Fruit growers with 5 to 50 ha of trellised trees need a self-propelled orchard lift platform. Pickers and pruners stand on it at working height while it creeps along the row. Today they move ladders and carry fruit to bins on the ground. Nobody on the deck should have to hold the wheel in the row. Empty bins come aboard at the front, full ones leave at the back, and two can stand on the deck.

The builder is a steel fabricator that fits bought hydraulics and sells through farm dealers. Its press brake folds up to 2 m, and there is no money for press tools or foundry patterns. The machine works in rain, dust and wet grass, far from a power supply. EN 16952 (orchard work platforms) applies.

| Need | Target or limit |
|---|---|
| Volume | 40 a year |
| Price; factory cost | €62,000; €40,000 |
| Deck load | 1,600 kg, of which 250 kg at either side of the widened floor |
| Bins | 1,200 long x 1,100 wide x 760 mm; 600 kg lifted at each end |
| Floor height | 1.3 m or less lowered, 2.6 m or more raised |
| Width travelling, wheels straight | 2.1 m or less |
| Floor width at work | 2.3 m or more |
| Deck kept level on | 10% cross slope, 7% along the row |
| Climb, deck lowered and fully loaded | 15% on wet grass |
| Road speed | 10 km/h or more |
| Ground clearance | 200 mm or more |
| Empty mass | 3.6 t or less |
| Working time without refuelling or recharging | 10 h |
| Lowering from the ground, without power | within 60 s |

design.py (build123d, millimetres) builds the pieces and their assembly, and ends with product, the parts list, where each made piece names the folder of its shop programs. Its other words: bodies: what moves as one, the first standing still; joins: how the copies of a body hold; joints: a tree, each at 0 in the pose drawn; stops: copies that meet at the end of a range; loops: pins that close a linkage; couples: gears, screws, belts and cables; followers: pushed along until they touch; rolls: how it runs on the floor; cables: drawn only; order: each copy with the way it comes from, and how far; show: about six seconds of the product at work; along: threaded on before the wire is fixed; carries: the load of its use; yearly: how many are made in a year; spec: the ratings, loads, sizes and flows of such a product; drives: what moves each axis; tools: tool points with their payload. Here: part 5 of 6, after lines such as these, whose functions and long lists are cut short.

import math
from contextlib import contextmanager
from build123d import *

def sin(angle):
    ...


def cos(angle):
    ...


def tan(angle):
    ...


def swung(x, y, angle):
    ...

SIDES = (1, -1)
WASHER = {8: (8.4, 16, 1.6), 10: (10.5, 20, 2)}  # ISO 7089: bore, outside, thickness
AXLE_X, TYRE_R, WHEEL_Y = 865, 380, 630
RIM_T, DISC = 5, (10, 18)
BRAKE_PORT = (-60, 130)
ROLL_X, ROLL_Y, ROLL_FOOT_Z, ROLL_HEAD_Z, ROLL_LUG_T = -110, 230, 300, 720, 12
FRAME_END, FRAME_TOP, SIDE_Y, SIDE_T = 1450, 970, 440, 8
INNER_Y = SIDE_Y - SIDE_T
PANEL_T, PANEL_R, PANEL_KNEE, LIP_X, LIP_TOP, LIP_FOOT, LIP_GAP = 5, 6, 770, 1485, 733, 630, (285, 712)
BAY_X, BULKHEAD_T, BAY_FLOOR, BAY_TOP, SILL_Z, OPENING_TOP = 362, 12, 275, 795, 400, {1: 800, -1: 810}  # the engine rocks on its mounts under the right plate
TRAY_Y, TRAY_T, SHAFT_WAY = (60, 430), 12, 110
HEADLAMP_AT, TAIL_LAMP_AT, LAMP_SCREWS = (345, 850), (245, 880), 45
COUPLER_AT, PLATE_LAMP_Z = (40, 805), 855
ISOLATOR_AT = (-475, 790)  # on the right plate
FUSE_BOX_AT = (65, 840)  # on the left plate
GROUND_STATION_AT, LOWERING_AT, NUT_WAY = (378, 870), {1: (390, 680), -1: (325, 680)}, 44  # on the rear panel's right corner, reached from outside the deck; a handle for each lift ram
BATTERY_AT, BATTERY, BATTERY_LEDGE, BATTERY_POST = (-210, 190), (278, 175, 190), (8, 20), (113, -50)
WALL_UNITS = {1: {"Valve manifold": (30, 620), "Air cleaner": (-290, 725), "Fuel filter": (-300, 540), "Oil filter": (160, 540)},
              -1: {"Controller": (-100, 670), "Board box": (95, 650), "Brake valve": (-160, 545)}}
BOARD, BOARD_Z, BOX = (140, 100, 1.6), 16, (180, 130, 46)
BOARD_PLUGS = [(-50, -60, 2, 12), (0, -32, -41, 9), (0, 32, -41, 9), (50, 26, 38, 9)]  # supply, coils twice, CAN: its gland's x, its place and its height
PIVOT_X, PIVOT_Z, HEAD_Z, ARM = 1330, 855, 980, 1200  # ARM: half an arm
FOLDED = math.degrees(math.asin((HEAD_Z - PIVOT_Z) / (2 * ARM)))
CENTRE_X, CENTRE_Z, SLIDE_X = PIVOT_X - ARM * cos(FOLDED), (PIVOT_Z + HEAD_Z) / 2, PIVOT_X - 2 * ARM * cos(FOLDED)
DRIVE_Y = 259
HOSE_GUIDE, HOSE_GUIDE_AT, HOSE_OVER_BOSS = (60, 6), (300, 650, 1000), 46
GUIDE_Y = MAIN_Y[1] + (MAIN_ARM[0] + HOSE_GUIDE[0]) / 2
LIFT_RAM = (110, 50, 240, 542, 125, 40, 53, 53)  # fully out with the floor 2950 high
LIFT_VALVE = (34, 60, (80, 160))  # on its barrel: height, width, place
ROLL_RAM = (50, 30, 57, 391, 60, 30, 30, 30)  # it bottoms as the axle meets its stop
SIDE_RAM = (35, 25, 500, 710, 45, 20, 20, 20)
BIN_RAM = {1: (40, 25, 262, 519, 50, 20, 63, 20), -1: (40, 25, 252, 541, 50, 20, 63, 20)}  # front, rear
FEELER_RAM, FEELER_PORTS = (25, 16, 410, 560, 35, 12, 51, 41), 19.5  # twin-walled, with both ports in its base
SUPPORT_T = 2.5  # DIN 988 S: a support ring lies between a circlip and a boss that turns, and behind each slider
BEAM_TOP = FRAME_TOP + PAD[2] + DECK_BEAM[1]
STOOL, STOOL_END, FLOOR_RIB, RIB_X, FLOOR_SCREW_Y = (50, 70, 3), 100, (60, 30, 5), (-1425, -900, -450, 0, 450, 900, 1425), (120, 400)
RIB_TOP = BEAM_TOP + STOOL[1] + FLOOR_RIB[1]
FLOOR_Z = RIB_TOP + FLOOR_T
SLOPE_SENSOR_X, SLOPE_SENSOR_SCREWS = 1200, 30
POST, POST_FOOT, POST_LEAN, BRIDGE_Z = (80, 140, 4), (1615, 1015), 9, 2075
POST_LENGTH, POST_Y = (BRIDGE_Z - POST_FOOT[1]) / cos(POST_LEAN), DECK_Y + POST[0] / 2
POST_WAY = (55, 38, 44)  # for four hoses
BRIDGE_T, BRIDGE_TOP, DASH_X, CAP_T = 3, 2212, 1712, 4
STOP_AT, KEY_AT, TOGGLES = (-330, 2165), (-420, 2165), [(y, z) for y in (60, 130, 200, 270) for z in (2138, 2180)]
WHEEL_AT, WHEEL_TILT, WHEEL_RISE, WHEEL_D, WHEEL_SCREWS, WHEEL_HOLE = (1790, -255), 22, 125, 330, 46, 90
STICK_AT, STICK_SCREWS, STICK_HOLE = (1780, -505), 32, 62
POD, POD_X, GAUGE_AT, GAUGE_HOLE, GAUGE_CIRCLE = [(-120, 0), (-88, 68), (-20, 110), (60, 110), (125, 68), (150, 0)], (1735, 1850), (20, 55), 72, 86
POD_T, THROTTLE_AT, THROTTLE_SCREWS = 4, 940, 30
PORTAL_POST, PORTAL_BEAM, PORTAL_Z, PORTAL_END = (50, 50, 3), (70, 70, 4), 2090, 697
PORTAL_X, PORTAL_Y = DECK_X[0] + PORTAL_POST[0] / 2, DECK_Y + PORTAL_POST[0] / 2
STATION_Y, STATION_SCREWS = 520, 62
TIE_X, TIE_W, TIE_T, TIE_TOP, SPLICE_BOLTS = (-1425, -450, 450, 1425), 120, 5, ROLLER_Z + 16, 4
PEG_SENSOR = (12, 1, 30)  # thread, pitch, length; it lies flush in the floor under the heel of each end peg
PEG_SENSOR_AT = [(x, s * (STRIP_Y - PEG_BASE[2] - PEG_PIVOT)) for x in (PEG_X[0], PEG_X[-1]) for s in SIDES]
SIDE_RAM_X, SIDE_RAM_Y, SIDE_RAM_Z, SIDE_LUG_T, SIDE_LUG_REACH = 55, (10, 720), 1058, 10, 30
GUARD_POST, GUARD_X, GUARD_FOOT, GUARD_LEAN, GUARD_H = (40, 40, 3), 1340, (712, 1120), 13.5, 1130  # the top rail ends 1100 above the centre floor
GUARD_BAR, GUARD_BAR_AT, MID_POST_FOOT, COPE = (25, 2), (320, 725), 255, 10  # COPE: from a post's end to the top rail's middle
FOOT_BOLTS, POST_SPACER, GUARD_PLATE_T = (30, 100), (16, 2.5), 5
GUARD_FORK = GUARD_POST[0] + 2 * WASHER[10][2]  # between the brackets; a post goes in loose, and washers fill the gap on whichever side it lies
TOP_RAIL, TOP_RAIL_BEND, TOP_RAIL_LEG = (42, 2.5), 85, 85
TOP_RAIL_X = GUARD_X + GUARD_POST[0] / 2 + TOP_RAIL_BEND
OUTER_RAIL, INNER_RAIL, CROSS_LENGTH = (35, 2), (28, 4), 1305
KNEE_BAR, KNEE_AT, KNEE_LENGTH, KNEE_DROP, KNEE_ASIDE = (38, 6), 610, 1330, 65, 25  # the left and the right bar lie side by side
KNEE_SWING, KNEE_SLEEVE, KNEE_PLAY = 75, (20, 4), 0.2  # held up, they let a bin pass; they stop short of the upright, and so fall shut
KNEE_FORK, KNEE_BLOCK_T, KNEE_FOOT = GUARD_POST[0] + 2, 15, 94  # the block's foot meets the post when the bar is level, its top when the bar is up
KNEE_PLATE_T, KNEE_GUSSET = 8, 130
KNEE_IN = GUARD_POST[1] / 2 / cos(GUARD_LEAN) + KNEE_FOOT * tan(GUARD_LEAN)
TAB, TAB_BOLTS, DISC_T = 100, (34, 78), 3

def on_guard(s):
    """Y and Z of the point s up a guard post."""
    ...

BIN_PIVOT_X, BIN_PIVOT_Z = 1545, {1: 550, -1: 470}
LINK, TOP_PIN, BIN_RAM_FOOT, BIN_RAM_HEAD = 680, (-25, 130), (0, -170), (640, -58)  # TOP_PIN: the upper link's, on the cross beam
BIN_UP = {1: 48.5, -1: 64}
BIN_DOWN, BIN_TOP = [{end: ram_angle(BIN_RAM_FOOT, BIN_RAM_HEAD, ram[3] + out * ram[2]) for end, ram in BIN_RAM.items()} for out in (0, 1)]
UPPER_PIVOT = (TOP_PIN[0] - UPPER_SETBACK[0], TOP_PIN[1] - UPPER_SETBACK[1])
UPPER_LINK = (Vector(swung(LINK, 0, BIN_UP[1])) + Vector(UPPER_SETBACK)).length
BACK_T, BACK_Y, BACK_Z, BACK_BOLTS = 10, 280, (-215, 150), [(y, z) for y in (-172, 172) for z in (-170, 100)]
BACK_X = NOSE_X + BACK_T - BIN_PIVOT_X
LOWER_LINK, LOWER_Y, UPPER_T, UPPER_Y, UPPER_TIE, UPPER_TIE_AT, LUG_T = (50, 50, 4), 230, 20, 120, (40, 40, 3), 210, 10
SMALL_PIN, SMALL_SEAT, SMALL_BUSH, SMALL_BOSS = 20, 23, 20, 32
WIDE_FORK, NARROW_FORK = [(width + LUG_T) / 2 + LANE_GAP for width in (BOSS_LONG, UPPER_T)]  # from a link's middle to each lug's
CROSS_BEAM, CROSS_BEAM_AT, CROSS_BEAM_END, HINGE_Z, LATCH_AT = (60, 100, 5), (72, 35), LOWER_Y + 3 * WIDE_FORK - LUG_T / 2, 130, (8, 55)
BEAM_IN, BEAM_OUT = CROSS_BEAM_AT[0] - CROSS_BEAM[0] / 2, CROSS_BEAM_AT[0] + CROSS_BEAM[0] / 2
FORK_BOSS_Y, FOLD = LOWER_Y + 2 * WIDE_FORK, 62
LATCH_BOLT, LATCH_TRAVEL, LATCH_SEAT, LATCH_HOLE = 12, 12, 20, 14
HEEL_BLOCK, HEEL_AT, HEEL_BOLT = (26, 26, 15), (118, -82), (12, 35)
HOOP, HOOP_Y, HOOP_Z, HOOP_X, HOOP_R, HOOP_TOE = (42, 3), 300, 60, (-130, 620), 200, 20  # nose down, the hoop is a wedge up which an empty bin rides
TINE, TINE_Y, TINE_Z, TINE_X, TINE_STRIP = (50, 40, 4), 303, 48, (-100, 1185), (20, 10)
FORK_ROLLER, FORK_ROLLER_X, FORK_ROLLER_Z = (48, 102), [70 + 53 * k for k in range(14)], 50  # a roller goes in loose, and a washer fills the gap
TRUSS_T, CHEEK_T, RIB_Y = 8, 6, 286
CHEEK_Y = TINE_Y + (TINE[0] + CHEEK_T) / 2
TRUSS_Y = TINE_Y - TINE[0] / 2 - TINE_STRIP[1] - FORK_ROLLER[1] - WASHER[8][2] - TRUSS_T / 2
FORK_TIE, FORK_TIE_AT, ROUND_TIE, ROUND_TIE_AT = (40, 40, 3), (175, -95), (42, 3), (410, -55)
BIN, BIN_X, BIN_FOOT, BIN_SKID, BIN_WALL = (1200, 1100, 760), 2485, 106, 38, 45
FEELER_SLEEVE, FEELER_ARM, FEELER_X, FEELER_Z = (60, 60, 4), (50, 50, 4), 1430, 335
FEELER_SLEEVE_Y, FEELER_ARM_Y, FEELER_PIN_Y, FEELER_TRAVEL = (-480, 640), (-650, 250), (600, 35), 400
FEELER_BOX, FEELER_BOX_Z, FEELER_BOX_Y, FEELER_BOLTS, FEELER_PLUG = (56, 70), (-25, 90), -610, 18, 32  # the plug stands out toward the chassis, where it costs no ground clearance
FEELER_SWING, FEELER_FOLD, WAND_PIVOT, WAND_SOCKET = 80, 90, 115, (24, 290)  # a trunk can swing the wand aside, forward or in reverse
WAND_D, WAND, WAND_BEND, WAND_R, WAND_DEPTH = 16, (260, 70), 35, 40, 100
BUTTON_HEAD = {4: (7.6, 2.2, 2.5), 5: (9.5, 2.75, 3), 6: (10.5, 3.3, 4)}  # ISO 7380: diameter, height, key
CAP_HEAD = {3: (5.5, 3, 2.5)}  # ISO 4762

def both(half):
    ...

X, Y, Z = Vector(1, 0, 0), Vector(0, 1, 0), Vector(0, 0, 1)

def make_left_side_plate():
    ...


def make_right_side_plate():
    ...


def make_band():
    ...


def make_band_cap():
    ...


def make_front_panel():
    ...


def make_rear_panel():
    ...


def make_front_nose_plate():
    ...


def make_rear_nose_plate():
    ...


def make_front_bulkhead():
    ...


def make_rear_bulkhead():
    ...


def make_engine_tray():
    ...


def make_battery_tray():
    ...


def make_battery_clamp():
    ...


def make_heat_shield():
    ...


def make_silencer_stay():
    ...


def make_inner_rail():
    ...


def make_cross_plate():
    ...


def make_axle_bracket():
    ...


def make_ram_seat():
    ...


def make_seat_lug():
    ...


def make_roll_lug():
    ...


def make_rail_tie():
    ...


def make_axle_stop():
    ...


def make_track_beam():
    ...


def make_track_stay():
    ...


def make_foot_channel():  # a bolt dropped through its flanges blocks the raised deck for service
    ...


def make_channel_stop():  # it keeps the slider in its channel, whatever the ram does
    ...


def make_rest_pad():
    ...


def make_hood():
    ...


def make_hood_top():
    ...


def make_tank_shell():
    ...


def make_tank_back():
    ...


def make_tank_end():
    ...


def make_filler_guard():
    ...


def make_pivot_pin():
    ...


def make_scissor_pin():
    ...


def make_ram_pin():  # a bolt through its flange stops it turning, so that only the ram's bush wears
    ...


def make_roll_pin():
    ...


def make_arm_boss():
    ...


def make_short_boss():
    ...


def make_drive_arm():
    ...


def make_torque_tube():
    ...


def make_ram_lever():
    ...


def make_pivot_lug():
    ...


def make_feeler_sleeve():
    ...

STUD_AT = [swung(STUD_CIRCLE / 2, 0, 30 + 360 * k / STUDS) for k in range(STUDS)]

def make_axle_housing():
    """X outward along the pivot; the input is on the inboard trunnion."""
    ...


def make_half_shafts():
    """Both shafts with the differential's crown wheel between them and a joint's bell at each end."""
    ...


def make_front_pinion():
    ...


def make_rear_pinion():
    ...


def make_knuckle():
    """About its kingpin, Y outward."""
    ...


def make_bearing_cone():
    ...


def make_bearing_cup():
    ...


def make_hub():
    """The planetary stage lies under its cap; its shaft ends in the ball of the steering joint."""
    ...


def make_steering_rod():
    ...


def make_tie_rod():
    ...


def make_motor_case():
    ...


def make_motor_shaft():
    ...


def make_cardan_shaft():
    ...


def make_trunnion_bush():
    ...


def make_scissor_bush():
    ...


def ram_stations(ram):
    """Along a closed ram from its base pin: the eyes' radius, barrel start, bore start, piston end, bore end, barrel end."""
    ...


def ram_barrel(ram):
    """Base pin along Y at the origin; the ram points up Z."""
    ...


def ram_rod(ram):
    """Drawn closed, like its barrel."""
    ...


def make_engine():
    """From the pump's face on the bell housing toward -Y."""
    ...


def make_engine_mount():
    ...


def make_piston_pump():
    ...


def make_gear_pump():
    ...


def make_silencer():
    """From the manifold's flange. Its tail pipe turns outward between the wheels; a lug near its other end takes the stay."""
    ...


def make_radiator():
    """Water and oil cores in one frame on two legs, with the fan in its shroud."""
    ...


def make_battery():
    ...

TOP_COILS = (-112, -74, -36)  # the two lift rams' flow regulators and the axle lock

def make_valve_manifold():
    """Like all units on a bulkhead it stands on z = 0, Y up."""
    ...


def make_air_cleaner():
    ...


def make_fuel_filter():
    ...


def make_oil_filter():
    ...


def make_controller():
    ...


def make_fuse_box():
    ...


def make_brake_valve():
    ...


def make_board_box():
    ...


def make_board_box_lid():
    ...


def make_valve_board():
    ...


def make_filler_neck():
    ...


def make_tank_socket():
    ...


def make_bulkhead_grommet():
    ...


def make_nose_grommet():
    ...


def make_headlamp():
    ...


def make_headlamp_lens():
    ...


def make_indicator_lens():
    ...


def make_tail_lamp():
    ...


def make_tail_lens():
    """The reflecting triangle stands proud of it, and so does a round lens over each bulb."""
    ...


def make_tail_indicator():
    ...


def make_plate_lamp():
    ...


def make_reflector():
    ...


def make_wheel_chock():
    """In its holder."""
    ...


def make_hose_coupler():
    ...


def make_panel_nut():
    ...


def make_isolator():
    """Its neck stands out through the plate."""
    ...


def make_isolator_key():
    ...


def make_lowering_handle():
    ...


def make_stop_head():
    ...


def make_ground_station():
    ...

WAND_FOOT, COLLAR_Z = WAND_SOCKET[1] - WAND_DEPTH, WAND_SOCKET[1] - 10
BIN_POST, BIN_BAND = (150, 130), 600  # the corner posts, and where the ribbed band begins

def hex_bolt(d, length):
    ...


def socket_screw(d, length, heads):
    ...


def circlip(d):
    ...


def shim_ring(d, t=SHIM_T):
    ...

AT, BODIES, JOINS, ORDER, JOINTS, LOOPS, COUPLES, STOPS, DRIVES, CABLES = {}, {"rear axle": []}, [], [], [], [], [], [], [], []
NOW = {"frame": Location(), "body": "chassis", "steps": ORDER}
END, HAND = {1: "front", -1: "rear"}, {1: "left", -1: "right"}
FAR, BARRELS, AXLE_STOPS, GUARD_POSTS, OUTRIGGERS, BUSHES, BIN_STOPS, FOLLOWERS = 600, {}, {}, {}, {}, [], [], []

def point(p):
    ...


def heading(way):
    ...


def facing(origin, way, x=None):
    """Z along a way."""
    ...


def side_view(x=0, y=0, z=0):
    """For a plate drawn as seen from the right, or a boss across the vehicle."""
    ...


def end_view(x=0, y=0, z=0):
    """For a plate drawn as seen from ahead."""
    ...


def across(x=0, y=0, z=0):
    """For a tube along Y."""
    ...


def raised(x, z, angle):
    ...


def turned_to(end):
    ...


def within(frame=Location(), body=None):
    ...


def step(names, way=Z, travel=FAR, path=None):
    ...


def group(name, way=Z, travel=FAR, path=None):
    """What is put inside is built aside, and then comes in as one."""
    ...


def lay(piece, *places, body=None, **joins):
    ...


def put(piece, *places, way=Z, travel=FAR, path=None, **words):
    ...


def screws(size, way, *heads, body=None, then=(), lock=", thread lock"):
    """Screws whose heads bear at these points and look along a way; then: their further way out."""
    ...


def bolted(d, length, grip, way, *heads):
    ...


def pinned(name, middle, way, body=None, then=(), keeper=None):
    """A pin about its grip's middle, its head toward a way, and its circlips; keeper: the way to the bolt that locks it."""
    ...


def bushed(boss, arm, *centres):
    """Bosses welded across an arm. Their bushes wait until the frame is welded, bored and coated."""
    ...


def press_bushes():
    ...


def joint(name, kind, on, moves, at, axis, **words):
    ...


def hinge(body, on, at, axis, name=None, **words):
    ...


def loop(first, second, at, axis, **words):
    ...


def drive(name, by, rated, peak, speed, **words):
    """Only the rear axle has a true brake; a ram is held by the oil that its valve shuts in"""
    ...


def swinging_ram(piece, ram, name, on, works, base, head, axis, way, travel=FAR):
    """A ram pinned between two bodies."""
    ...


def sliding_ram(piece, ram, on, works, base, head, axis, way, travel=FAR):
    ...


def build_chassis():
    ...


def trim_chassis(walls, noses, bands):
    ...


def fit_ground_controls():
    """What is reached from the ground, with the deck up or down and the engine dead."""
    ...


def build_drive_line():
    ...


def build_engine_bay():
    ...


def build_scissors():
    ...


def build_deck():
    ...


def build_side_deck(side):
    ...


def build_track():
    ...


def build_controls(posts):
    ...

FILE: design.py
def build_knee_bar(end, side, post):
    """In its side deck's frame. It rests level on its stop; lifted by hand and let go, it falls shut."""
    name, back = f"{END[end]} {HAND[side]} knee bar", -KNEE_IN - KNEE_BLOCK_T
    with within(Pos(end * side * GUARD_X, *on_guard(KNEE_AT))):
        hinge(name, NOW["body"], (0, 0, 0), -X, range=[0, KNEE_SWING], holds_by="hand")
        with group(name, path=[Y * -90, Z * 800]), within(body=name):
            stop = put("Knee block", side_view(0, -KNEE_IN, -KNEE_FOOT))
            put("Knee plate", *[end_view(s * (KNEE_FORK + KNEE_PLATE_T) / 2) for s in SIDES], way=Y, weld=stop)
            bar = put("Knee bar", facing((KNEE_ASIDE, back, -KNEE_DROP), Z, -Y), way=-Y, weld=stop)
            put("Knee gusset", facing((KNEE_ASIDE, back, KNEE_BAR[0] / 2 - KNEE_DROP), -X, -Y), weld=stop + bar)
            put("Rail cap", facing((KNEE_ASIDE, back - KNEE_LENGTH, -KNEE_DROP), -Y), way=-Y, weld=bar)
        pinned("Knee pin", (0, 0, 0), X * end * side, name)
    STOPS.extend({"joint": name, "at": at, "between": stop + [post]} for at in (0, KNEE_SWING))


def build_guards():
    up, rail_at = Vector(0, sin(GUARD_LEAN), cos(GUARD_LEAN)), on_guard(GUARD_H)
    leg_end, cheek = rail_at[0] - TOP_RAIL_BEND - TOP_RAIL_LEG - DISC_T, GUARD_FORK / 2 + GUARD_PLATE_T
    on_post = lambda x: facing((x, *GUARD_FOOT), up.cross(X), up)
    for side in SIDES[::-1]:
        with within(turned_to(side), HAND[side] + " side deck"):
            with group(HAND[side] + " guard", up):
                rail = put("Top rail", Pos(0, *rail_at))
                posts = put("Guard post", *[on_post(s * GUARD_X) for s in SIDES], way=-up, weld=rail)
                middle = put("Middle post", on_post(0), way=-up, weld=rail)
                for s, post in zip(SIDES, posts):
                    put("Post spacer", *[Pos(s * GUARD_X, *on_guard(at)) for at in FOOT_BOLTS], way=X * s, weld=[post])
                    put("Knee sleeve", Pos(s * GUARD_X, *on_guard(KNEE_AT)), way=X * s, weld=[post])
                    put("Guard bar", *[Pos(s * GUARD_X / 2, *on_guard(at)) for at in GUARD_BAR_AT], way=Y, weld=middle + [post])
                    disc = put("Top rail cap", facing((s * TOP_RAIL_X, leg_end, rail_at[1]), Y), way=-Y, weld=rail)
                    put("Rail tab", facing((s * (TOP_RAIL_X - GUARD_PLATE_T / 2), leg_end, rail_at[1]), -X, -Y), way=-Y, weld=disc)
            for s in SIDES:
                put("Washer M10", *[facing((s * GUARD_X + k * GUARD_POST[0] / 2, *on_guard(at)), X * k) for k in SIDES for at in FOOT_BOLTS], way=-Y, travel=80)
                bolted(10, 70, 2 * cheek, X * s, *[(s * (GUARD_X + cheek), *on_guard(at)) for at in FOOT_BOLTS])
            GUARD_POSTS[side] = posts
    for side in SIDES[::-1]:
        with within(turned_to(side), HAND[side] + " side deck"):
            for s, post in zip(SIDES, GUARD_POSTS[side]):
                build_knee_bar(s * side, side, post)
    x, y, z = TOP_RAIL_X + GUARD_PLATE_T / 2, leg_end - sum(TAB_BOLTS), rail_at[1]
    for end in SIDES:
        with group(END[end] + " cross rail", Z, 300):
            for side, tube_name in ((-1, "Outer cross rail"), (1, "Inner cross rail")):
                with within(body=HAND[side] + " side deck"):
                    tube_copy = put(tube_name, facing((end * x, side * y, z), Z, -Y * side), way=Y * side, travel=CROSS_LENGTH + 50)
                    disc = put("Rail cap", facing((end * x, side * y, z), -Y * side), way=Y * side, weld=tube_copy)
                    put("Rail tab", facing((end * x, side * y, z), X * side, Y * side), way=Y * side, weld=disc)
        for side in SIDES:
            with within(body=HAND[side] + " side deck"):
                bolted(10, 25, 2 * GUARD_PLATE_T, -X * end, *[(end * (TOP_RAIL_X - GUARD_PLATE_T), side * (y + at), z) for at in TAB_BOLTS])


def build_platform():
    posts = build_deck()
    for side in SIDES:
        with within(turned_to(side)):
            build_side_deck(side)
    with within(body="deck"):
        put("Slope sensor", Pos(SLOPE_SENSOR_X, 0, BEAM_TOP + 6))
        screws("Button screw M6x12", Z, *[(SLOPE_SENSOR_X + s * SLOPE_SENSOR_SCREWS, 0, BEAM_TOP + 10) for s in SIDES])
        put("Centre floor", Pos(0, 0, RIB_TOP), path=[Z * 5, X * 3400])
        screws("Button screw M5x10", Z, *[(x, s * y, FLOOR_Z) for x in RIB_X if x not in TIE_X for s in SIDES for y in FLOOR_SCREW_Y])
        put("Peg sensor", *[Pos(*at, FLOOR_Z) for at in PEG_SENSOR_AT], travel=50)
        for x, y in PEG_SENSOR_AT:  # each nut goes in under the toe strip
            put("Sensor nut", facing((x, y, RIB_TOP), -Z), path=[Z * -33, Y * math.copysign(230, y), Z * FAR])
        build_controls(posts)  # before the guards, whose front cross rail would bar the dashboard's way in
        build_guards()
        build_track()


def set_heel(web, side, y):
    """A tapped block on a fork's web; the screw in it sets the fork level, against the cross beam."""
    at = Vector(HEEL_AT[0], side * (y + HEEL_BLOCK[0] / 2), HEEL_AT[1])
    put("Heel block", end_view(*at), way=Y * side, weld=web)
    return BEAM_OUT + HEEL_BOLT[1], at.Y, at.Z


def build_hoop_fork():
    hoop, heels = put("Fork hoop", Pos(0, 0, HOOP_Z)), []
    webs = [put("Fork web", side_view(y=s * HOOP_Y), way=-Z, weld=hoop) for s in SIDES]
    for s, web in zip(SIDES, webs):
        seat = bushed("Lift boss" if s > 0 else "Floating boss", web, (0, s * FORK_BOSS_Y, 0))
        put("Web rib", facing((0, s * (HOOP_Y + LUG_T / 2), 0), Z * s), way=Y * s, weld=web)
        heels.append(set_heel(web, s, HOOP_Y + LUG_T / 2))
        if s > 0:
            put("Latch plate", side_view(y=CHEEK_Y), way=Y, weld=seat)
    put("Hoop cap", *[facing((HOOP_X[0], s * HOOP_Y, HOOP_Z), -X) for s in SIDES], way=-X, weld=hoop)
    press_bushes()
    screws("Bolt M12x35", X, *heels)
    return webs[0]


def build_roller_fork():
    ties, heels = lay("Fork tie", across(FORK_TIE_AT[0], 0, FORK_TIE_AT[1])) + lay("Round tie", across(ROUND_TIE_AT[0], 0, ROUND_TIE_AT[1])), []
    step(ties)
    for s in SIDES:
        put("Roller truss", side_view(y=s * TRUSS_Y), way=Y * s, weld=ties)
        rib = put("Tine rib", side_view(y=s * RIB_Y), way=Y * s, weld=ties)
        tine = put("Tine", Pos(0, s * TINE_Y, TINE_Z), weld=rib)
        put("Tine cap", end_view(TINE_X[1] + CHEEK_T / 2, s * TINE_Y, TINE_Z + 11), way=X, weld=tine)
        put("Bin catch", side_view(y=s * TINE_Y), weld=tine)
        put("Tine strip", side_view(0, s * (TINE_Y - (TINE[0] + TINE_STRIP[1]) / 2), FORK_ROLLER_Z), weld=tine)
        cheek = put("Tine cheek", side_view(y=s * CHEEK_Y), way=Y * s, weld=tine)
        bushed("Lift boss" if s > 0 else "Floating boss", rib + cheek, (0, s * FORK_BOSS_Y, 0))
        heels.append(set_heel(rib, s, RIB_Y + TRUSS_T / 2))
    press_bushes()
    screws("Bolt M12x35", X, *heels)
    for s in SIDES:
        for piece, gap in (("Fork roller", WASHER[8][2]), ("Washer M8", 0)):
            put(piece, *[facing((x, s * (TRUSS_Y + TRUSS_T / 2 + gap), FORK_ROLLER_Z), Y * s) for x in FORK_ROLLER_X])
        screws("Bolt M8x120", -Y * s, *[(x, s * (TRUSS_Y - TRUSS_T / 2), FORK_ROLLER_Z) for x in FORK_ROLLER_X])
    return rib


def build_bin_lift(end):
    name, angle = END[end] + " bin lift", BIN_UP[end]
    carrier, upper, fork = END[end] + " fork beam", END[end] + " upper link", END[end] + " fork"
    reach, pivot, top = [Vector(x, 0, z) for x, z in (swung(LINK, 0, angle), UPPER_PIVOT, TOP_PIN)]
    pairs = lambda middle, half: [s * middle + k * half for s in SIDES for k in SIDES]
    with group(name + " frame", X):
        back = put("Lift back plate", end_view(BACK_X - BACK_T / 2))
        put("Lift cheek", *[side_view(y=y) for y in pairs(LOWER_Y, WIDE_FORK)], way=X, weld=back)
        for piece, k in (("Ring lug", 1), ("Upper lug", -1)):
            put(piece, *[side_view(y=s * (UPPER_Y + k * NARROW_FORK)) for s in SIDES], way=X, weld=back)
    screws("Bolt M12x25", X, *[(BACK_X, y, z) for y, z in BACK_BOLTS])
    hinge(upper, "chassis", pivot, -Y)
    with group(upper, X), within(raised(*UPPER_PIVOT, X.get_angle(reach + top - pivot)), upper):
        tie = put("Upper tie", across(UPPER_TIE_AT))
        for s in SIDES:
            plate = put("Upper link", side_view(y=s * UPPER_Y), way=Y * s, weld=tie)
            BUSHES.extend(("Lift bush", NOW["frame"] * facing((x, s * (UPPER_Y + UPPER_T / 2), 0), -Y * s), SMALL_BUSH, plate) for x in (0, UPPER_LINK))
        press_bushes()
    for s in SIDES:
        link, y = f"{END[end]} {HAND[s * end]} lower link", s * LOWER_Y
        pinned("Lug pin", pivot + Y * s * UPPER_Y, -Y * s)
        hinge(link, "chassis", (0, y, 0), -Y, **({"name": name, "range": [round(at[end] - angle, 2) for at in (BIN_DOWN, BIN_TOP)]} if s * end < 0 else {}))
        with group(link, X), within(raised(0, 0, angle), link):
            tube_copy = put("Lower link", Pos(0, y, 0))
            put("Link lug", *[side_view(y=y + k * NARROW_FORK) for k in SIDES], way=-Z, weld=tube_copy)
            bushed("Lift boss", tube_copy, (0, y, 0), (LINK, y, 0))
            press_bushes()
        pinned("Lift pin", (0, y, 0), Y * s)
        foot, head = (BIN_RAM_FOOT[0], y, BIN_RAM_FOOT[1]), (raised(0, 0, angle) * Pos(BIN_RAM_HEAD[0], y, BIN_RAM_HEAD[1])).position
        ram = swinging_ram(END[end].title() + " bin ram", BIN_RAM[end], f"{END[end]} {HAND[s * end]} bin ram", "chassis", link, foot, head, -Y, X)
        pinned("Lift pin", foot, Y * s)
        pinned("Lug pin", head, Y * s, link)
    drive(name, ram, 5300, 6400, 12)  # both rams at 150 and 180 bar, the mean over the arc; one is named
    with within(Pos(reach), carrier):
        hinge(carrier, END[end] + " right lower link", (0, 0, 0), -Y)
        loop(carrier, END[end] + " left lower link", (0, end * LOWER_Y, 0), Y)
        loop(carrier, upper, top, Y)
        with group(carrier, X):
            beam = put("Cross beam", across(CROSS_BEAM_AT[0], 0, CROSS_BEAM_AT[1]))
            for piece, ys in (("Beam lug", both(LOWER_Y - WIDE_FORK)), ("Hinge lug", both(LOWER_Y + WIDE_FORK)), ("Top lug", pairs(UPPER_Y, NARROW_FORK))):
                put(piece, *[side_view(y=y) for y in ys], way=-X, weld=beam)
            ends = [put("Beam end", side_view(y=s * (CROSS_BEAM_END + LUG_T / 2)), way=Y * s, weld=beam) for s in SIDES]
            at = facing((LATCH_AT[0], CROSS_BEAM_END + LUG_T, LATCH_AT[1]), Y)
            latch = lay("Latch body", at, weld=ends[0]) + lay("Latch bolt", at, body=fork + " latch")
            step(latch, Y)
        joint(fork + " latch", "slide", carrier, fork + " latch", at.position, -Y, range=[0, LATCH_TRAVEL], after={fork + " fold": FOLD}, holds_by=latch)
        for s in SIDES:
            pinned("Lift pin", (0, s * LOWER_Y, 0), -Y * s)
            pinned("Lug pin", top + Y * s * UPPER_Y, -Y * s)
        with group(fork, path=[X * 30, Z * 400]), within(Pos(0, 0, HINGE_Z), fork):
            heel = build_hoop_fork() if end > 0 else build_roller_fork()
        hinge(fork, carrier, (0, 0, HINGE_Z), -Y, fork + " fold", range=[0, FOLD], holds_by="hand")
        STOPS.extend({"joint": fork + " fold", "at": at, "between": heel + beam} for at in (0, FOLD))
        for s in SIDES:
            pinned("Lift pin", (0, s * FORK_BOSS_Y, HINGE_Z), Y * s)


def build_feeler():
    with within(Pos(FEELER_X, 0, FEELER_Z)):
        base, head = [Vector(0, y, 0) for y in FEELER_PIN_Y]
        joint("row feeler", "slide", "chassis", "feeler", (0, 0, 0), -Y, range=[0, FEELER_TRAVEL])
        with group("feeler", -Y, 1300), within(body="feeler"):
            arm = put("Feeler arm", across())
            put("Arm spacer", *[Pos(0, FEELER_BOX_Y + s * FEELER_BOLTS, 0) for s in SIDES], way=X, weld=arm)
            drive("row feeler", sliding_ram("Feeler ram", FEELER_RAM, "chassis", "feeler", base, head, Z, Y), 2700, 3200, 50)  # pulling, at the port relief
            put("Dowel", Pos(head - Z * 25), travel=60, press=arm)
            with within(Pos(-(FEELER_ARM[0] + FEELER_BOX[0]) / 2, FEELER_BOX_Y, 0)):
                box, shaft, socket = lay("Feeler sensor", Pos()), lay("Feeler shaft", Pos(), body="feeler shaft"), lay("Wand socket", Pos(0, 0, WAND_PIVOT), body="wand")
                step(box + shaft + socket, -X)
                screws("Bolt M8x65", X, *[(FEELER_BOX[0] / 2 + FEELER_ARM[0], s * FEELER_BOLTS, 0) for s in SIDES])
                # Stowed, the wand stands upright. Folded out by hand, it brushes the trunks, which swing the sensor's shaft against its spring.
                hinge("feeler shaft", "feeler", (0, 0, 0), Z, "feeler swing", range=list(both(FEELER_SWING)), after={"row feeler": FEELER_TRAVEL, "feeler fold": FEELER_FOLD}, holds_by="load")
                hinge("wand", "feeler shaft", (0, 0, WAND_PIVOT), X, "feeler fold", range=[0, FEELER_FOLD], holds_by=shaft + socket)
                STOPS.extend({"joint": "feeler swing", "at": at, "between": shaft + box} for at in both(FEELER_SWING))
                STOPS.extend({"joint": "feeler fold", "at": at, "between": socket + shaft} for at in (0, FEELER_FOLD))
                with within(Pos(0, 0, WAND_PIVOT), "wand"):
                    put("Feeler wand", Pos(0, 0, WAND_FOOT))
                    screws("Bolt M8x12", X, (WAND_D / 2 + 12, 0, COLLAR_Z))
        pinned("Feeler pin", base, Z)


def build_wheels():
    for end in SIDES:
        for side in SIDES:
            with within(Pos(end * AXLE_X, side * WHEEL_Y, TYRE_R), f"{END[end]} {HAND[side]} wheel"):
                step(lay("Tyre", Pos()) + lay("Rim", Rot(X=90 - 90 * side)), Y * side)
                put("Wheel nut", *[facing((x, side * DISC[1], z), Y * side) for x, z in STUD_AT], way=Y * side)


BIN_Z = BIN_PIVOT_Z[1] + LINK * sin(BIN_UP[1]) + HINGE_Z + HOOP_Z + HOOP[0] / 2 - BIN_FOOT


def load_bin():
    with within(Pos(BIN_X, 0, BIN_Z), "bin"):
        step(lay("Bin", Pos()) + lay("Bin skid", *[Pos(0, s * (BIN[1] - BIN_POST[1]) / 2, 0) for s in SIDES]), X, 1400)
        # It lies on the fork; from the top of the lift it is also pulled the other way, onto the track
        joint("bin", "slide", "front fork", "bin", (0, 0, BIN_FOOT), X, range=[0, 1400], loose=True)



def cable(d, *way, finish="black rubber"):
    """A way of corners, rounded at 3.2 diameters; a body's name puts the corners after it on that body."""
    body, corners, through = NOW["body"], [], []
    for item in way:
        if isinstance(item, str):
            body = item
        else:
            corners.append((body, Vector(item)))
    runs = [(b - a).normalized() for (_, a), (_, b) in zip(corners, corners[1:])]
    for k, (body, at) in enumerate(corners):
        came, goes = runs[max(k - 1, 0)], runs[min(k, len(runs) - 1)]
        reach = 3.2 * d * tan(came.get_angle(goes) / 2)
        through += [[body, point(p), heading(run)] for p, run in ([(at - came * reach, came), (at + goes * reach, goes)] if reach > 1 else [(at, goes)])]
    CABLES.append({"d": d, "finish": finish, "through": through})


def beside(aside, *way, run=0):
    """The way of one line of a bundle. It lies so far aside on the run of that number, and keeps its place round every corner."""
    points = [Vector(p) for p in way if not isinstance(p, str)]
    runs = [(b - a).normalized() for a, b in zip(points, points[1:])]
    square = lambda offset, to: offset - to * offset.dot(to)
    mitred = lambda offset, came, goes: offset - came * (offset.dot(goes) / (1 + came.dot(goes)))
    offset, shifted = square(Vector(aside), runs[run]), []
    for k in range(run, 0, -1):
        offset = square(mitred(offset, runs[k], runs[k - 1]), runs[k - 1])
    for at, came, goes in zip(points, runs[:1] + runs, runs + runs[-1:]):
        shifted.append(at + mitred(offset, came, goes))
        offset = square(shifted[-1] - at, goes)
    return [item if isinstance(item, str) else shifted.pop(0) for item in way]


def on_barrel(ram, *points):
    """Corners that a ram's barrel carries, given from its base pin."""
    return [ram + " barrel", *[(NOW["frame"].inverse() * BARRELS[ram] * Pos(p)).position for p in points]]


def from_fuse_box(k):
    """Six leads lie round a seventh in the grommet behind the box."""
    x, z = FUSE_BOX_AT
    return beside((11 * cos(60 * k), 0, 11 * sin(60 * k)) if k else (0, 0, 0), (x, SIDE_Y, z), (x, 395, z), (x, 350, 797), (x, 240, 797))


def lay_engine_bay():
    post = lambda s, z=BAY_FLOOR + TRAY_T + BATTERY[2]: (BATTERY_AT[0] + s * BATTERY_POST[0], BATTERY_AT[1] + BATTERY_POST[1], z)
    cable(22, (-26, 80, 500), (-400, 80, 500), (-530, 30, 620), (-530, 30, 458))  # drive loop
    cable(22, (-26, 10, 470), (-150, 10, 470), (-260, -65, 490), (-390, -65, 490), (-530, -30, 620), (-530, -30, 458))
    cable(35, (-150, 530, 382), (-105, 485, 318), (14, 375, 318), (14, 172, 318), (14, 172, 455))  # suction hose DN 25, drawn without its 45 degree tail at the tank
    cable(24, (48, 215, 455), (48, 215, 350), (48, 60, 350), (48, 60, 429))  # DN 16, from that inlet on to the drive pump's charge pump
    cable(14, (0, 110, 575), (0, 110, 700), (-100, -100, 775), (-180, -280, 755), (-272, -280, 755))  # its drain, through the oil cooler
    cable(14, (-272, -225, 420), (-205, -225, 420), (-205, -150, 315), (-205, 60, 315), (-40, 60, 315), (-40, 275, 315), (-40, 275, 585), (-129, 275, 585))
    cable(12, (-26, 45, 450), (-200, 45, 450), (-300, 55, 475), (-420, 55, 475), (-520, 120, 440), "rear axle", (-600, 120, 400), (-600, 56, 400))  # motor's drain
    cable(8, (-26, 112, 545), (-200, 112, 590), (-290, 128, 555), (-330, 128, 555))  # charge pressure to the brake valve
    cable(8, (-346, 206, 545), (-346, 250, 545), (-220, 200, 585), (-150, 200, 585), (-150, 271, 585))  # its drain
    cable(8, (-346, 114, 535), (-346, 70, 535), (-420, 70, 530), (-540, 90, 640), "rear axle", (-AXLE_X - BRAKE_PORT[0], 0, 640), (-AXLE_X - BRAKE_PORT[0], 0, TYRE_R + BRAKE_PORT[1]))  # brake release
    cable(16, (74, 190, 495), (180, 190, 495), (180, 190, 620), (240, 225, 620), (325, 225, 620), (325, 160, 620))  # gear pump to manifold
    cable(14, (305, 160, 655), (305, 255, 655), (205, 255, 655), (205, 130, 655), (205, 130, 540), (262, 130, 540))  # manifold to filter
    cable(14, (308, 206, 540), (308, 265, 540), (200, 265, 470), (40, 260, 570), (-60, 215, 570), (-150, 200, 585), (-150, 271, 585))  # filter to tank
    cable(8, (150, 530, 382), (150, 530, 320), (300, 380, 320), (300, -200, 320), (308, -200, 540), (308, -254, 540))  # fuel
    cable(8, (308, -346, 540), (308, -420, 555), (175, -420, 555))
    cable(6, (175, -380, 595), (205, -380, 595), (195, -150, 570), (140, 120, 585), (150, 200, 585), (150, 271, 585))  # fuel return
    cable(22, (-272, -225, 745), (-150, -225, 745), (-55, -240, 725))  # coolant
    cable(22, (-272, -575, 420), (-200, -575, 420), (-160, -537, 520), (-95, -537, 520))
    cable(30, (300, -165, 725), (300, -60, 740), (130, -60, 770), (70, -185, 765))  # intake air
    cable(12, post(-1), post(-1, 520), (-200, 60, 560), (-150, -60, 615), (-88, -200, 620), (-88, -200, 575))  # starter
    stud = lambda s: [(ISOLATOR_AT[0] + s * 13, -300, ISOLATOR_AT[1]), (ISOLATOR_AT[0] + s * 13, 54 - INNER_Y, ISOLATOR_AT[1])]
    cable(12, post(1), post(1, 540), (-230, -45, 525), (-420, -45, 525), (-500, -95, 655), (-500, -230, 655), *stud(-1))  # earth, through the isolator to the engine
    cable(12, (-116, -150, 470), (-190, -150, 470), (-260, -92, 505), (-410, -92, 505), (-478, -90, 630), (-478, -230, 630), *stud(1))
    cable(10, (-65, -260, 450), (-130, -260, 450), (-130, -260, 287))  # and on to the chassis
    cable(8, (-306, 120, 640), (-230, 120, 650), (-100, -110, 675), (205, -120, 675), (225, -400, 615), (175, -400, 615))  # engine's stop solenoid, start and senders
    cable(5, (215, -260, 645), (225, -425, 650), (175, -425, 650))  # governor
    cable(5, (218, -300, 637), (230, -300, 540), (262, -300, 540))  # feed pump
    cable(6, (-120, -435, 645), (-120, -340, 645), (-88, -300, 615), (-88, -300, 575))  # alternator
    cable(10, *from_fuse_box(0), (-250, 225, 660), (-290, 140, 530), post(-1))  # battery to fuse box
    cable(10, *from_fuse_box(3), (-240, 135, 640), (-306, 135, 640))  # controller's logic, and its outputs through the safety relay
    cable(8, *from_fuse_box(4), (-275, 100, 575), (-275, -145, 535), (-332, -145, 535), (-332, -145, 590))  # valve supply
    cable(8, *from_fuse_box(2), (-170, 60, 700), (-170, -300, 680), (-170, -400, 610), (-208, -400, 610))  # fan
    cable(6, (-306, 70, 630), (-284, 70, 630), (-284, -45, 560), (-332, -45, 545), (-332, -45, 590))  # CAN
    cable(12, (-332, -95, 590), (-332, -95, 525), (-230, -120, 540), (-200, -20, 650), (150, -20, 650), (227, -33, 646))  # coils
    with within(turned_to(-1) * facing((BAY_X, *WALL_UNITS[-1]["Board box"]), -X, -Y)):
        for gland, x, y, height in BOARD_PLUGS:  # the bared cores, from each gland to its plug
            cable(3, (gland, -60, 30), (gland + (x - gland) / 8, -48, 41), (x, y, 41), (x, y, BOARD_Z + BOARD[2] + height))
    cable(6, (-306, 90, 630), (-150, 90, 640), (30, 90, 640), (30, 40, 640), (30, 40, 610))  # pump control
    for x in TOP_COILS:  # flow regulators and axle lock
        y = WALL_UNITS[1]["Valve manifold"][0] - x
        cable(5, (-306, 80, 640), (-200, 75, 660), (150, 104, 705), (260, y, 705), (309, y, 705))
    cable(5, (-306, 140, 620), (-250, 140, 620), (-250, 180, 545), (-280, 180, 545))  # brake valve
    cable(6, (-306, 110, 630), (-240, 110, 630), (-240, 45, 520), (-440, 45, 530), (-520, 70, 600), "rear axle", (-665, 0, 600), (-665, 0, 470))  # motor's range and speed pickup


def lay_chassis_end(end):
    """Each service leaves the bay by its own place in a bulkhead. Within the chassis a ram's two hoses are drawn as one, but for the feeler ram's, and without their fittings"""
    axle, lift, stem = END[end] + " axle", END[end] + " lift ram", -(LIFT_RAM[4] + LIFT_VALVE[0]) / 2
    from_bay = lambda *points: [(x * end, y * end, z) for x, y, z in points]

    def from_manifold(y, z):
        return [(300, y, 565), (300, y, z), (420, y, z)] if z < 565 else [(325 * end, y, 675), (325 * end, y, z), (420, y, z)]

    from_controller = lambda y, z: [(-306, 100, 640), (-200, 100, 640), (-100, y, z), (420, y, z)] if end > 0 else [(306, -100, 640), (250, -100, 640), (250, y, z), (420, y, z)]
    ways = [(55, 472), (-88, 480), (-62, 470)] if end > 0 else [(25, 755), (-25, 750), (0, 750)]
    cable(18, *from_manifold(*ways[0]), (560, 122, 640), (1130, 122, 640), *on_barrel(lift, (stem, -122, 120), (stem, -LIFT_VALVE[1] / 2, 120)))
    cable(14, *from_manifold(*ways[1]), (600, -128, 600), (965, -128, 600), axle, (965, -128, 412))
    cable(6, *from_controller(-15 * end, 772), (600, 100, 690), (965, 128, 690), (965, 138, 560), axle, (965, 138, 412))  # centre sensor
    cable(6, (965, 128, 690), (1000, 110, 680), *on_barrel(lift, (0, -100, 370), (0, -LIFT_RAM[4] / 2, 370)))  # the ram's position sensor
    handle = [(LIP_X + PANEL_T / 2 - 16, *LOWERING_AT[end]), (1400, *LOWERING_AT[end]), (1280, 230, 630 + 8 * end), (1280, 110, 630 + 8 * end)]
    forward = [(-x, -y, z) for x, y, z in (*handle, (1130, 110, 690), (600, 110, 700), (420, 0, 785))]
    cable(5, *([*forward, (420, 0, 785), (600, -110, 700), (1130, -110, 660)] if end > 0 else [*handle, (1200, 40, 680)]),
          *on_barrel(lift, (stem, 18, 270), (stem, 18, LIFT_VALVE[2][1] + 25)))  # Bowden cable of the emergency lowering
    lamps, (y, z) = (1425, -80, 720), HEADLAMP_AT if end > 0 else TAIL_LAMP_AT
    cable(6, *from_bay(*from_fuse_box(1)), (100 * end, 20 * end, 783), (420, 20 * end, 783), (600, -85, 720), lamps)
    for s in SIDES:
        cable(6, lamps, (1425, s * 120, z), (1425, s * y, z), (FRAME_END, s * y, z))
    if end < 0:
        cable(6, lamps, (1425, -80, PLATE_LAMP_Z), (1425, 0, PLATE_LAMP_Z), (FRAME_END, 0, PLATE_LAMP_Z))
        cable(6, *from_bay(*from_fuse_box(6)), (-100, -28, 775), (420, -28, 775), (600, -78, 712), (1415, -72, 712), (1415, 120, GROUND_STATION_AT[1]), (1415, *GROUND_STATION_AT), (FRAME_END, *GROUND_STATION_AT))
    cable(18, *from_manifold(*ways[2]), (600, -95, 660), (1270, -95, 640), *([(1370, 0, 620), (1440, 0, 620)] if end > 0 else [(1370, -95, 640), (1385, 0, 760), (1434, -30, 800)]))
    right, left = (f"{END[end]} {HAND[s]} bin ram" for s in (-1, 1))
    with within(Pos(BIN_PIVOT_X, 0, BIN_PIVOT_Z[end])):
        port = ram_stations(BIN_RAM[end])[2]
        for s in SIDES:  # both hoses go to the right ram; steel pipes lead on to the left one
            coupler = Vector(FRAME_END + 46 - BIN_PIVOT_X, s * COUPLER_AT[0], COUPLER_AT[1] - BIN_PIVOT_Z[end])
            start = [(-105, s * 12, 70), (-10, s * 12, 70)] if end > 0 else [coupler, coupler + X * 55]
            cable(13, *start, (-10, s * 12 - end * 40, -110), *on_barrel(right, *[(x, y, port + s * 6.5) for x, y in ((-95, -end * 110), (-95, 0), (-37, 0))]))
            pipe = lambda way: [(-31, way * y, port + (s > 0) * 20 + z) for y, z in ((4 if s > 0 else 10, 0), (70, 0), (110, 70))]
            cable(10, *on_barrel(right, *pipe(-end)), *on_barrel(left, *pipe(end)[::-1]), finish="zinc steel")
    for s in SIDES:
        roll, port = f"{END[end]} {HAND[s * end]} roll ram", ram_stations(ROLL_RAM)[2]
        cable(12, *from_manifold(s * 13, 728 if s > 0 or end > 0 else 778), (520, s * 40, 600), (520, s * ROLL_Y, 600), roll + " barrel", (660, s * ROLL_Y, 420), (700, s * 266, ROLL_FOOT_Z + port), (745, s * 266, ROLL_FOOT_Z + port))
    if end > 0:
        for s in SIDES:  # feeler ram
            port = FEELER_X + s * FEELER_PORTS
            cable(8, *from_manifold(36, 505 + 5 * s), (560, 115, 590 + 5 * s), (1240, 115, 580 + 5 * s), (1250, 220, 580 + 5 * s), (1350 - 5 * s, 250, FEELER_Z), (1350 - 5 * s, 710 + 10 * s, FEELER_Z), (port, 710 + 10 * s, FEELER_Z),
                  (port, FEELER_PIN_Y[0] - ram_stations(FEELER_RAM)[1], FEELER_Z))
        x = FEELER_X - (FEELER_ARM[0] + FEELER_BOX[0]) / 2
        cable(6, *from_controller(-25, 760), (600, -130, 680), (1240, -125, 600), (1245, -210, 590), (x, -230, FEELER_Z), "feeler", (x, FEELER_BOX_Y + FEELER_BOX[1] / 2 + FEELER_PLUG, FEELER_Z))  # its last run is coiled, drawn plain, and stretches as the arm slides out

def lay_deck():
    post = lambda side, s, t=0, y=POST_Y - 3: (POST_FOOT[0] + s * sin(POST_LEAN) - t * cos(POST_LEAN), side * y, POST_FOOT[1] + s * cos(POST_LEAN) + t * sin(POST_LEAN))
    on_arm = lambda x, y: (CENTRE_X + x * cos(FOLDED), y, CENTRE_Z + x * sin(FOLDED))

    def up_the_scissor(s, aside, start, *onward):
        """Through the inside of a drive arm, round above the centre pin, and back through the guides on the main arm."""
        in_arm = lambda x: (x, s * DRIVE_Y, PIVOT_Z + HOSE_OVER_BOSS / cos(FOLDED) + (PIVOT_X - x) * tan(FOLDED))
        below = [*start, (560, s * 85, 600), (1290, s * 85, 600), (1290, s * DRIVE_Y, 600), (1400, s * DRIVE_Y, 720)]
        return beside(aside, *below, in_arm(1400), "front drive frame", in_arm(1280), in_arm(20), (20, s * GUIDE_Y, 1014), f"front {HAND[s]} arm", (210, s * GUIDE_Y, 990), on_arm(230, s * GUIDE_Y), on_arm(1050, s * GUIDE_Y),
                      on_arm(1130, s * 402), "deck", (1480, s * 402, 1000), *onward, run=len(below) + 1)

    def up_the_post(s):
        x, _, z = post(s, *POST_WAY[:2])
        return [(x, s * 402, z), post(s, *POST_WAY[:2], 692), post(s, 300), post(s, POST_LENGTH + 70)]

    for u in both(7):
        for v in both(7):  # pressure, tank and both work lines of the steering unit
            cable(14, *up_the_scissor(1, (0, u, v), [(305, 78, 565), (305, 78, 502), (420, 78, 502)], *up_the_post(1), (WHEEL_AT[0], WHEEL_AT[1] + 41, 2145)))
    for s, v in ((1, 10.5), (-1, -1.5)):  # two hoses to each side ram
        port = Vector(SIDE_RAM_X + SIDE_RAM[4] / 2 + 12, SIDE_RAM_Y[0] + ram_stations(SIDE_RAM)[2]) * s + Z * SIDE_RAM_Z
        for u in both(6):
            way = up_the_scissor(-1, (0, u, v), [(305, -55, 565), (305, -55, 505), (420, -55, 505)], (1560, -402, 1075), (1560, 0, 1075), (1480, 0, 1003), (s * 220 + 130, 0, 1003))
            y = way[-1].Y
            cable(12, *way, (s * 220 + 60, y, SIDE_RAM_Z + u), *[(-270, y + 10, SIDE_RAM_Z + u)] * (s < 0), (s * 230 - 40, port.Y, SIDE_RAM_Z + u), port + Z * u)
    loom = up_the_scissor(-1, (0, 0, -12), [(420, -55, 505)], *up_the_post(-1))
    cable(12, (-306, 100, 620), (-150, 100, 665), (0, 0, 720), (420, -25, 735), *loom[1:], (1790, -600, 2110), (1800, -450, 2105))
    cable(6, *from_fuse_box(5), (50, 40, 760), (120, -7, 724))  # the stop buttons' loop joins it
    with within(body="deck"):
        branch = loom[loom.index("deck") + 1]
        for end_at in ((1756, *KEY_AT), (1756, *STOP_AT), (1732, *TOGGLES[0])):
            cable(5, (1800, -450, 2105), (1830, end_at[1], 2105), (1830, *end_at[1:]), end_at)
        cable(5, (1800, -450, 2105), (*STICK_AT, 2105), (*STICK_AT, BRIDGE_TOP - 60))
        cable(5, (1830, TOGGLES[0][0], 2105), (1830, GAUGE_AT[0], 2175), (1792, GAUGE_AT[0], 2195), (1792, GAUGE_AT[0], 2232))
        cable(5, post(-1, 800), post(-1, THROTTLE_AT, y=POST_Y), post(-1, THROTTLE_AT, POST[1] / 2, POST_Y))
        cable(5, branch, (1490, -140, 1020), (1275, -140, 1020), (1275, -140, 1055), (1275, 0, 1055), (SLOPE_SENSOR_X + 22, 0, 1055))
        cable(6, branch, (1510, -140, 1055), (1510, 20, 1055), (1470, 22, 980), (-1475, 22, 980), (-1475, 22, 1060), (-1475, 600, 1060), (-1475, PORTAL_Y, 1005), (PORTAL_X, PORTAL_Y, 1005),
              (PORTAL_X, PORTAL_Y, 1100))  # rear station
        cable(10, (PORTAL_X, PORTAL_Y, 1100), (PORTAL_X, PORTAL_Y, 2125), (PORTAL_X, STATION_Y, 2125),
              (PORTAL_X + PORTAL_BEAM[0] / 2, STATION_Y, 2125))  # within the portal a corrugated conduit keeps that lead off the holes' edges
        for x, y in PEG_SENSOR_AT:
            z, lane = FLOOR_Z - PEG_SENSOR[2] + 7, x + math.copysign(4, y)
            cable(4, (x, y - math.copysign(PEG_SENSOR[0] / 2, y), z), (lane, 22, z), (lane, 22, 983))


trim_chassis(*build_chassis())
fit_ground_controls()
build_drive_line()
build_engine_bay()
build_scissors()
build_platform()
build_feeler()
for end in SIDES:
    with within(turned_to(end) * Pos(BIN_PIVOT_X, 0, BIN_PIVOT_Z[end])):
        build_bin_lift(end)
build_wheels()
load_bin()
lay_engine_bay()
for end in SIDES:
    with within(turned_to(end)):
        lay_chassis_end(end)
lay_deck()


def copies(piece, name):
    return [place * piece for place in AT[name]]


if __name__ == "__main__":
    assembly = Compound(children=[
        *copies(make_front_bulkhead(), "Front bulkhead"),  # Front bulkhead
        *copies(make_engine_tray(), "Engine tray"),  # Engine tray
        *copies(make_battery_tray(), "Battery tray"),  # Battery tray
        *copies(make_rear_bulkhead(), "Rear bulkhead"),  # Rear bulkhead
        *copies(make_inner_rail(), "Inner rail"),  # Inner rail
        *copies(make_cross_plate(), "Cross plate"),  # Cross plate
        *copies(make_ram_seat(), "Ram seat"),  # Ram seat
        *copies(make_seat_lug(), "Seat lug"),  # Seat lug
        *copies(make_short_boss(), "Short boss"),  # Short boss
        *copies(make_axle_stop(), "Axle stop"),  # Axle stop
        *copies(make_front_nose_plate(), "Front nose plate"),  # Front nose plate
        *copies(make_roll_lug(), "Roll lug"),  # Roll lug
        *copies(make_rail_tie(), "Rail tie"),  # Rail tie
        *copies(make_rear_nose_plate(), "Rear nose plate"),  # Rear nose plate
        *copies(make_track_beam(), "Track beam"),  # Track beam
        *copies(make_track_stay(), "Track stay"),  # Track stay
        *copies(make_foot_channel(), "Foot channel"),  # Foot channel
        *copies(make_channel_stop(), "Channel stop"),  # Channel stop
        *copies(make_left_side_plate(), "Left side plate"),  # Left side plate
        *copies(make_band(), "Band"),  # Band
        *copies(make_band_cap(), "Band cap"),  # Band cap
        *copies(make_right_side_plate(), "Right side plate"),  # Right side plate
        *copies(make_front_panel(), "Front panel"),  # Front panel
        *copies(make_rear_panel(), "Rear panel"),  # Rear panel
        *copies(make_feeler_sleeve(), "Feeler sleeve"),  # Feeler sleeve
        *copies(make_scissor_bush(), "Scissor bush"),  # Scissor bush
        *copies(make_rest_pad(), "Rest pad"),  # Rest pad
        *copies(make_reflector(), "Reflector"),  # Reflector
        *copies(make_wheel_chock(), "Wheel chock"),  # Wheel chock
        *copies(socket_screw(6, 12, BUTTON_HEAD), "Button screw M6x12, thread lock"),  # Button screw M6x12, thread lock
        *copies(make_bulkhead_grommet(), "Bulkhead grommet"),  # Bulkhead grommet
        *copies(make_nose_grommet(), "Nose grommet"),  # Nose grommet
        *copies(make_headlamp(), "Headlamp"),  # Headlamp
        *copies(make_headlamp_lens(), "Headlamp lens"),  # Headlamp lens
        *copies(make_indicator_lens(), "Indicator lens"),  # Indicator lens
        *copies(socket_screw(6, 16, BUTTON_HEAD), "Button screw M6x16, thread lock"),  # Button screw M6x16, thread lock
        *copies(make_tail_lamp(), "Tail lamp"),  # Tail lamp
        *copies(make_tail_lens(), "Tail lens"),  # Tail lens
        *copies(make_tail_indicator(), "Tail indicator"),  # Tail indicator
        *copies(make_hose_coupler(), "Hose coupler"),  # Hose coupler
        *copies(make_panel_nut(), "Panel nut"),  # Panel nut
        *copies(make_plate_lamp(), "Plate lamp"),  # Plate lamp
        *copies(make_ground_station(), "Ground station"),  # Ground station
        *copies(make_stop_head(), "Ground stop head"),  # Ground stop head
        *copies(make_lowering_handle(), "Lowering handle"),  # Lowering handle
        *copies(make_isolator(), "Isolator"),  # Isolator
        *copies(make_isolator_key(), "Isolator key"),  # Isolator key
        *copies(make_axle_housing(), "Axle housing"),  # Axle housing
        *copies(make_half_shafts(), "Half shafts"),  # Half shafts
        *copies(make_rear_pinion(), "Rear pinion"),  # Rear pinion
        *copies(make_steering_rod(), "Steering rod"),  # Steering rod
        *copies(make_hub(), "Hub"),  # Hub
        *copies(make_knuckle(), "Knuckle"),  # Knuckle
        *copies(make_bearing_cone(), "Bearing cone"),  # Bearing cone
        *copies(make_bearing_cup(), "Bearing cup"),  # Bearing cup
        *copies(make_tie_rod(), "Tie rod"),  # Tie rod
        *copies(make_axle_bracket(), "Axle bracket"),  # Axle bracket
        *copies(make_trunnion_bush(), "Trunnion bush"),  # Trunnion bush
        *copies(make_motor_case(), "Motor case"),  # Motor case
        *copies(make_motor_shaft(), "Motor shaft"),  # Motor shaft
        *copies(hex_bolt(12, 35), "Bolt M12x35, thread lock"),  # Bolt M12x35, thread lock
        *copies(ram_barrel(ROLL_RAM), "Roll ram barrel"),  # Roll ram barrel
        *copies(ram_rod(ROLL_RAM), "Roll ram rod"),  # Roll ram rod
        *copies(make_roll_pin(), "Roll pin"),  # Roll pin
        *copies(shim_ring(30), "Shim ring 30"),  # Shim ring 30
        *copies(circlip(30), "Circlip 30"),  # Circlip 30
        *copies(hex_bolt(16, 35), "Bolt M16x35, thread lock"),  # Bolt M16x35, thread lock
        *copies(make_front_pinion(), "Front pinion"),  # Front pinion
        *copies(make_cardan_shaft(), "Cardan shaft"),  # Cardan shaft
        *copies(hex_bolt(8, 20), "Bolt M8x20, thread lock"),  # Bolt M8x20, thread lock
        *copies(make_battery(), "Battery"),  # Battery
        *copies(make_battery_clamp(), "Battery clamp"),  # Battery clamp
        *copies(hex_bolt(8, 12), "Bolt M8x12, thread lock"),  # Bolt M8x12, thread lock
        *copies(make_tank_shell(), "Tank shell"),  # Tank shell
        *copies(make_tank_back(), "Tank back"),  # Tank back
        *copies(make_tank_socket(), "Tank socket"),  # Tank socket
        *copies(make_tank_end(), "Tank end"),  # Tank end
        *copies(make_filler_neck(), "Filler neck"),  # Filler neck
        *copies(make_filler_guard(), "Filler guard"),  # Filler guard
        *copies(socket_screw(6, 8, BUTTON_HEAD), "Button screw M6x8, thread lock"),  # Button screw M6x8, thread lock
        *copies(make_oil_filter(), "Oil filter"),  # Oil filter
        *copies(hex_bolt(8, 25), "Bolt M8x25, thread lock"),  # Bolt M8x25, thread lock
        *copies(make_valve_manifold(), "Valve manifold"),  # Valve manifold
        *copies(make_air_cleaner(), "Air cleaner"),  # Air cleaner
        *copies(make_fuel_filter(), "Fuel filter"),  # Fuel filter
        *copies(make_fuse_box(), "Fuse box"),  # Fuse box
        *copies(make_controller(), "Controller"),  # Controller
        *copies(make_brake_valve(), "Brake valve"),  # Brake valve
        *copies(make_board_box(), "Board box"),  # Board box
        *copies(make_valve_board(), "Valve board"),  # Valve board
        *copies(socket_screw(3, 8, CAP_HEAD), "Cap screw M3x8, thread lock"),  # Cap screw M3x8, thread lock
        *copies(make_board_box_lid(), "Board box lid"),  # Board box lid
        *copies(socket_screw(4, 12, BUTTON_HEAD), "Button screw M4x12, nylon patch"),  # Button screw M4x12, nylon patch
        *copies(make_engine(), "Engine"),  # Engine
        *copies(make_engine_mount(), "Engine mount"),  # Engine mount
        *copies(hex_bolt(10, 25), "Bolt M10x25, thread lock"),  # Bolt M10x25, thread lock
        *copies(make_piston_pump(), "Piston pump"),  # Piston pump
        *copies(make_gear_pump(), "Gear pump"),  # Gear pump
        *copies(hex_bolt(10, 30), "Bolt M10x30, thread lock"),  # Bolt M10x30, thread lock
        *copies(make_heat_shield(), "Heat shield"),  # Heat shield
        *copies(make_radiator(), "Radiator"),  # Radiator
        *copies(make_silencer(), "Silencer"),  # Silencer
        *copies(make_silencer_stay(), "Silencer stay"),  # Silencer stay
        *copies(make_hood(), "Hood"),  # Hood
        *copies(make_hood_top(), "Hood top"),  # Hood top
        *copies(socket_screw(6, 10, BUTTON_HEAD), "Button screw M6x10, thread lock"),  # Button screw M6x10, thread lock
        *copies(make_torque_tube(), "Torque tube"),  # Torque tube
        *copies(make_ram_lever(), "Ram lever"),  # Ram lever
        *copies(make_pivot_lug(), "Pivot lug"),  # Pivot lug
        *copies(make_drive_arm(), "Drive arm"),  # Drive arm
        *copies(make_arm_boss(), "Arm boss"),  # Arm boss
        *copies(ram_barrel(LIFT_RAM), "Lift ram barrel"),  # Lift ram barrel
        *copies(ram_rod(LIFT_RAM), "Lift ram rod"),  # Lift ram rod
        *copies(make_ram_pin(), "Ram pin"),  # Ram pin
        *copies(make_scissor_pin(), "Scissor pin"),  # Scissor pin
        *copies(shim_ring(40), "Shim ring 40"),  # Shim ring 40
        *copies(shim_ring(40, SUPPORT_T), "Support ring 40"),  # Support ring 40
        *copies(circlip(40), "Circlip 40"),  # Circlip 40
        *copies(make_pivot_pin(), "Pivot pin"),  # Pivot pin
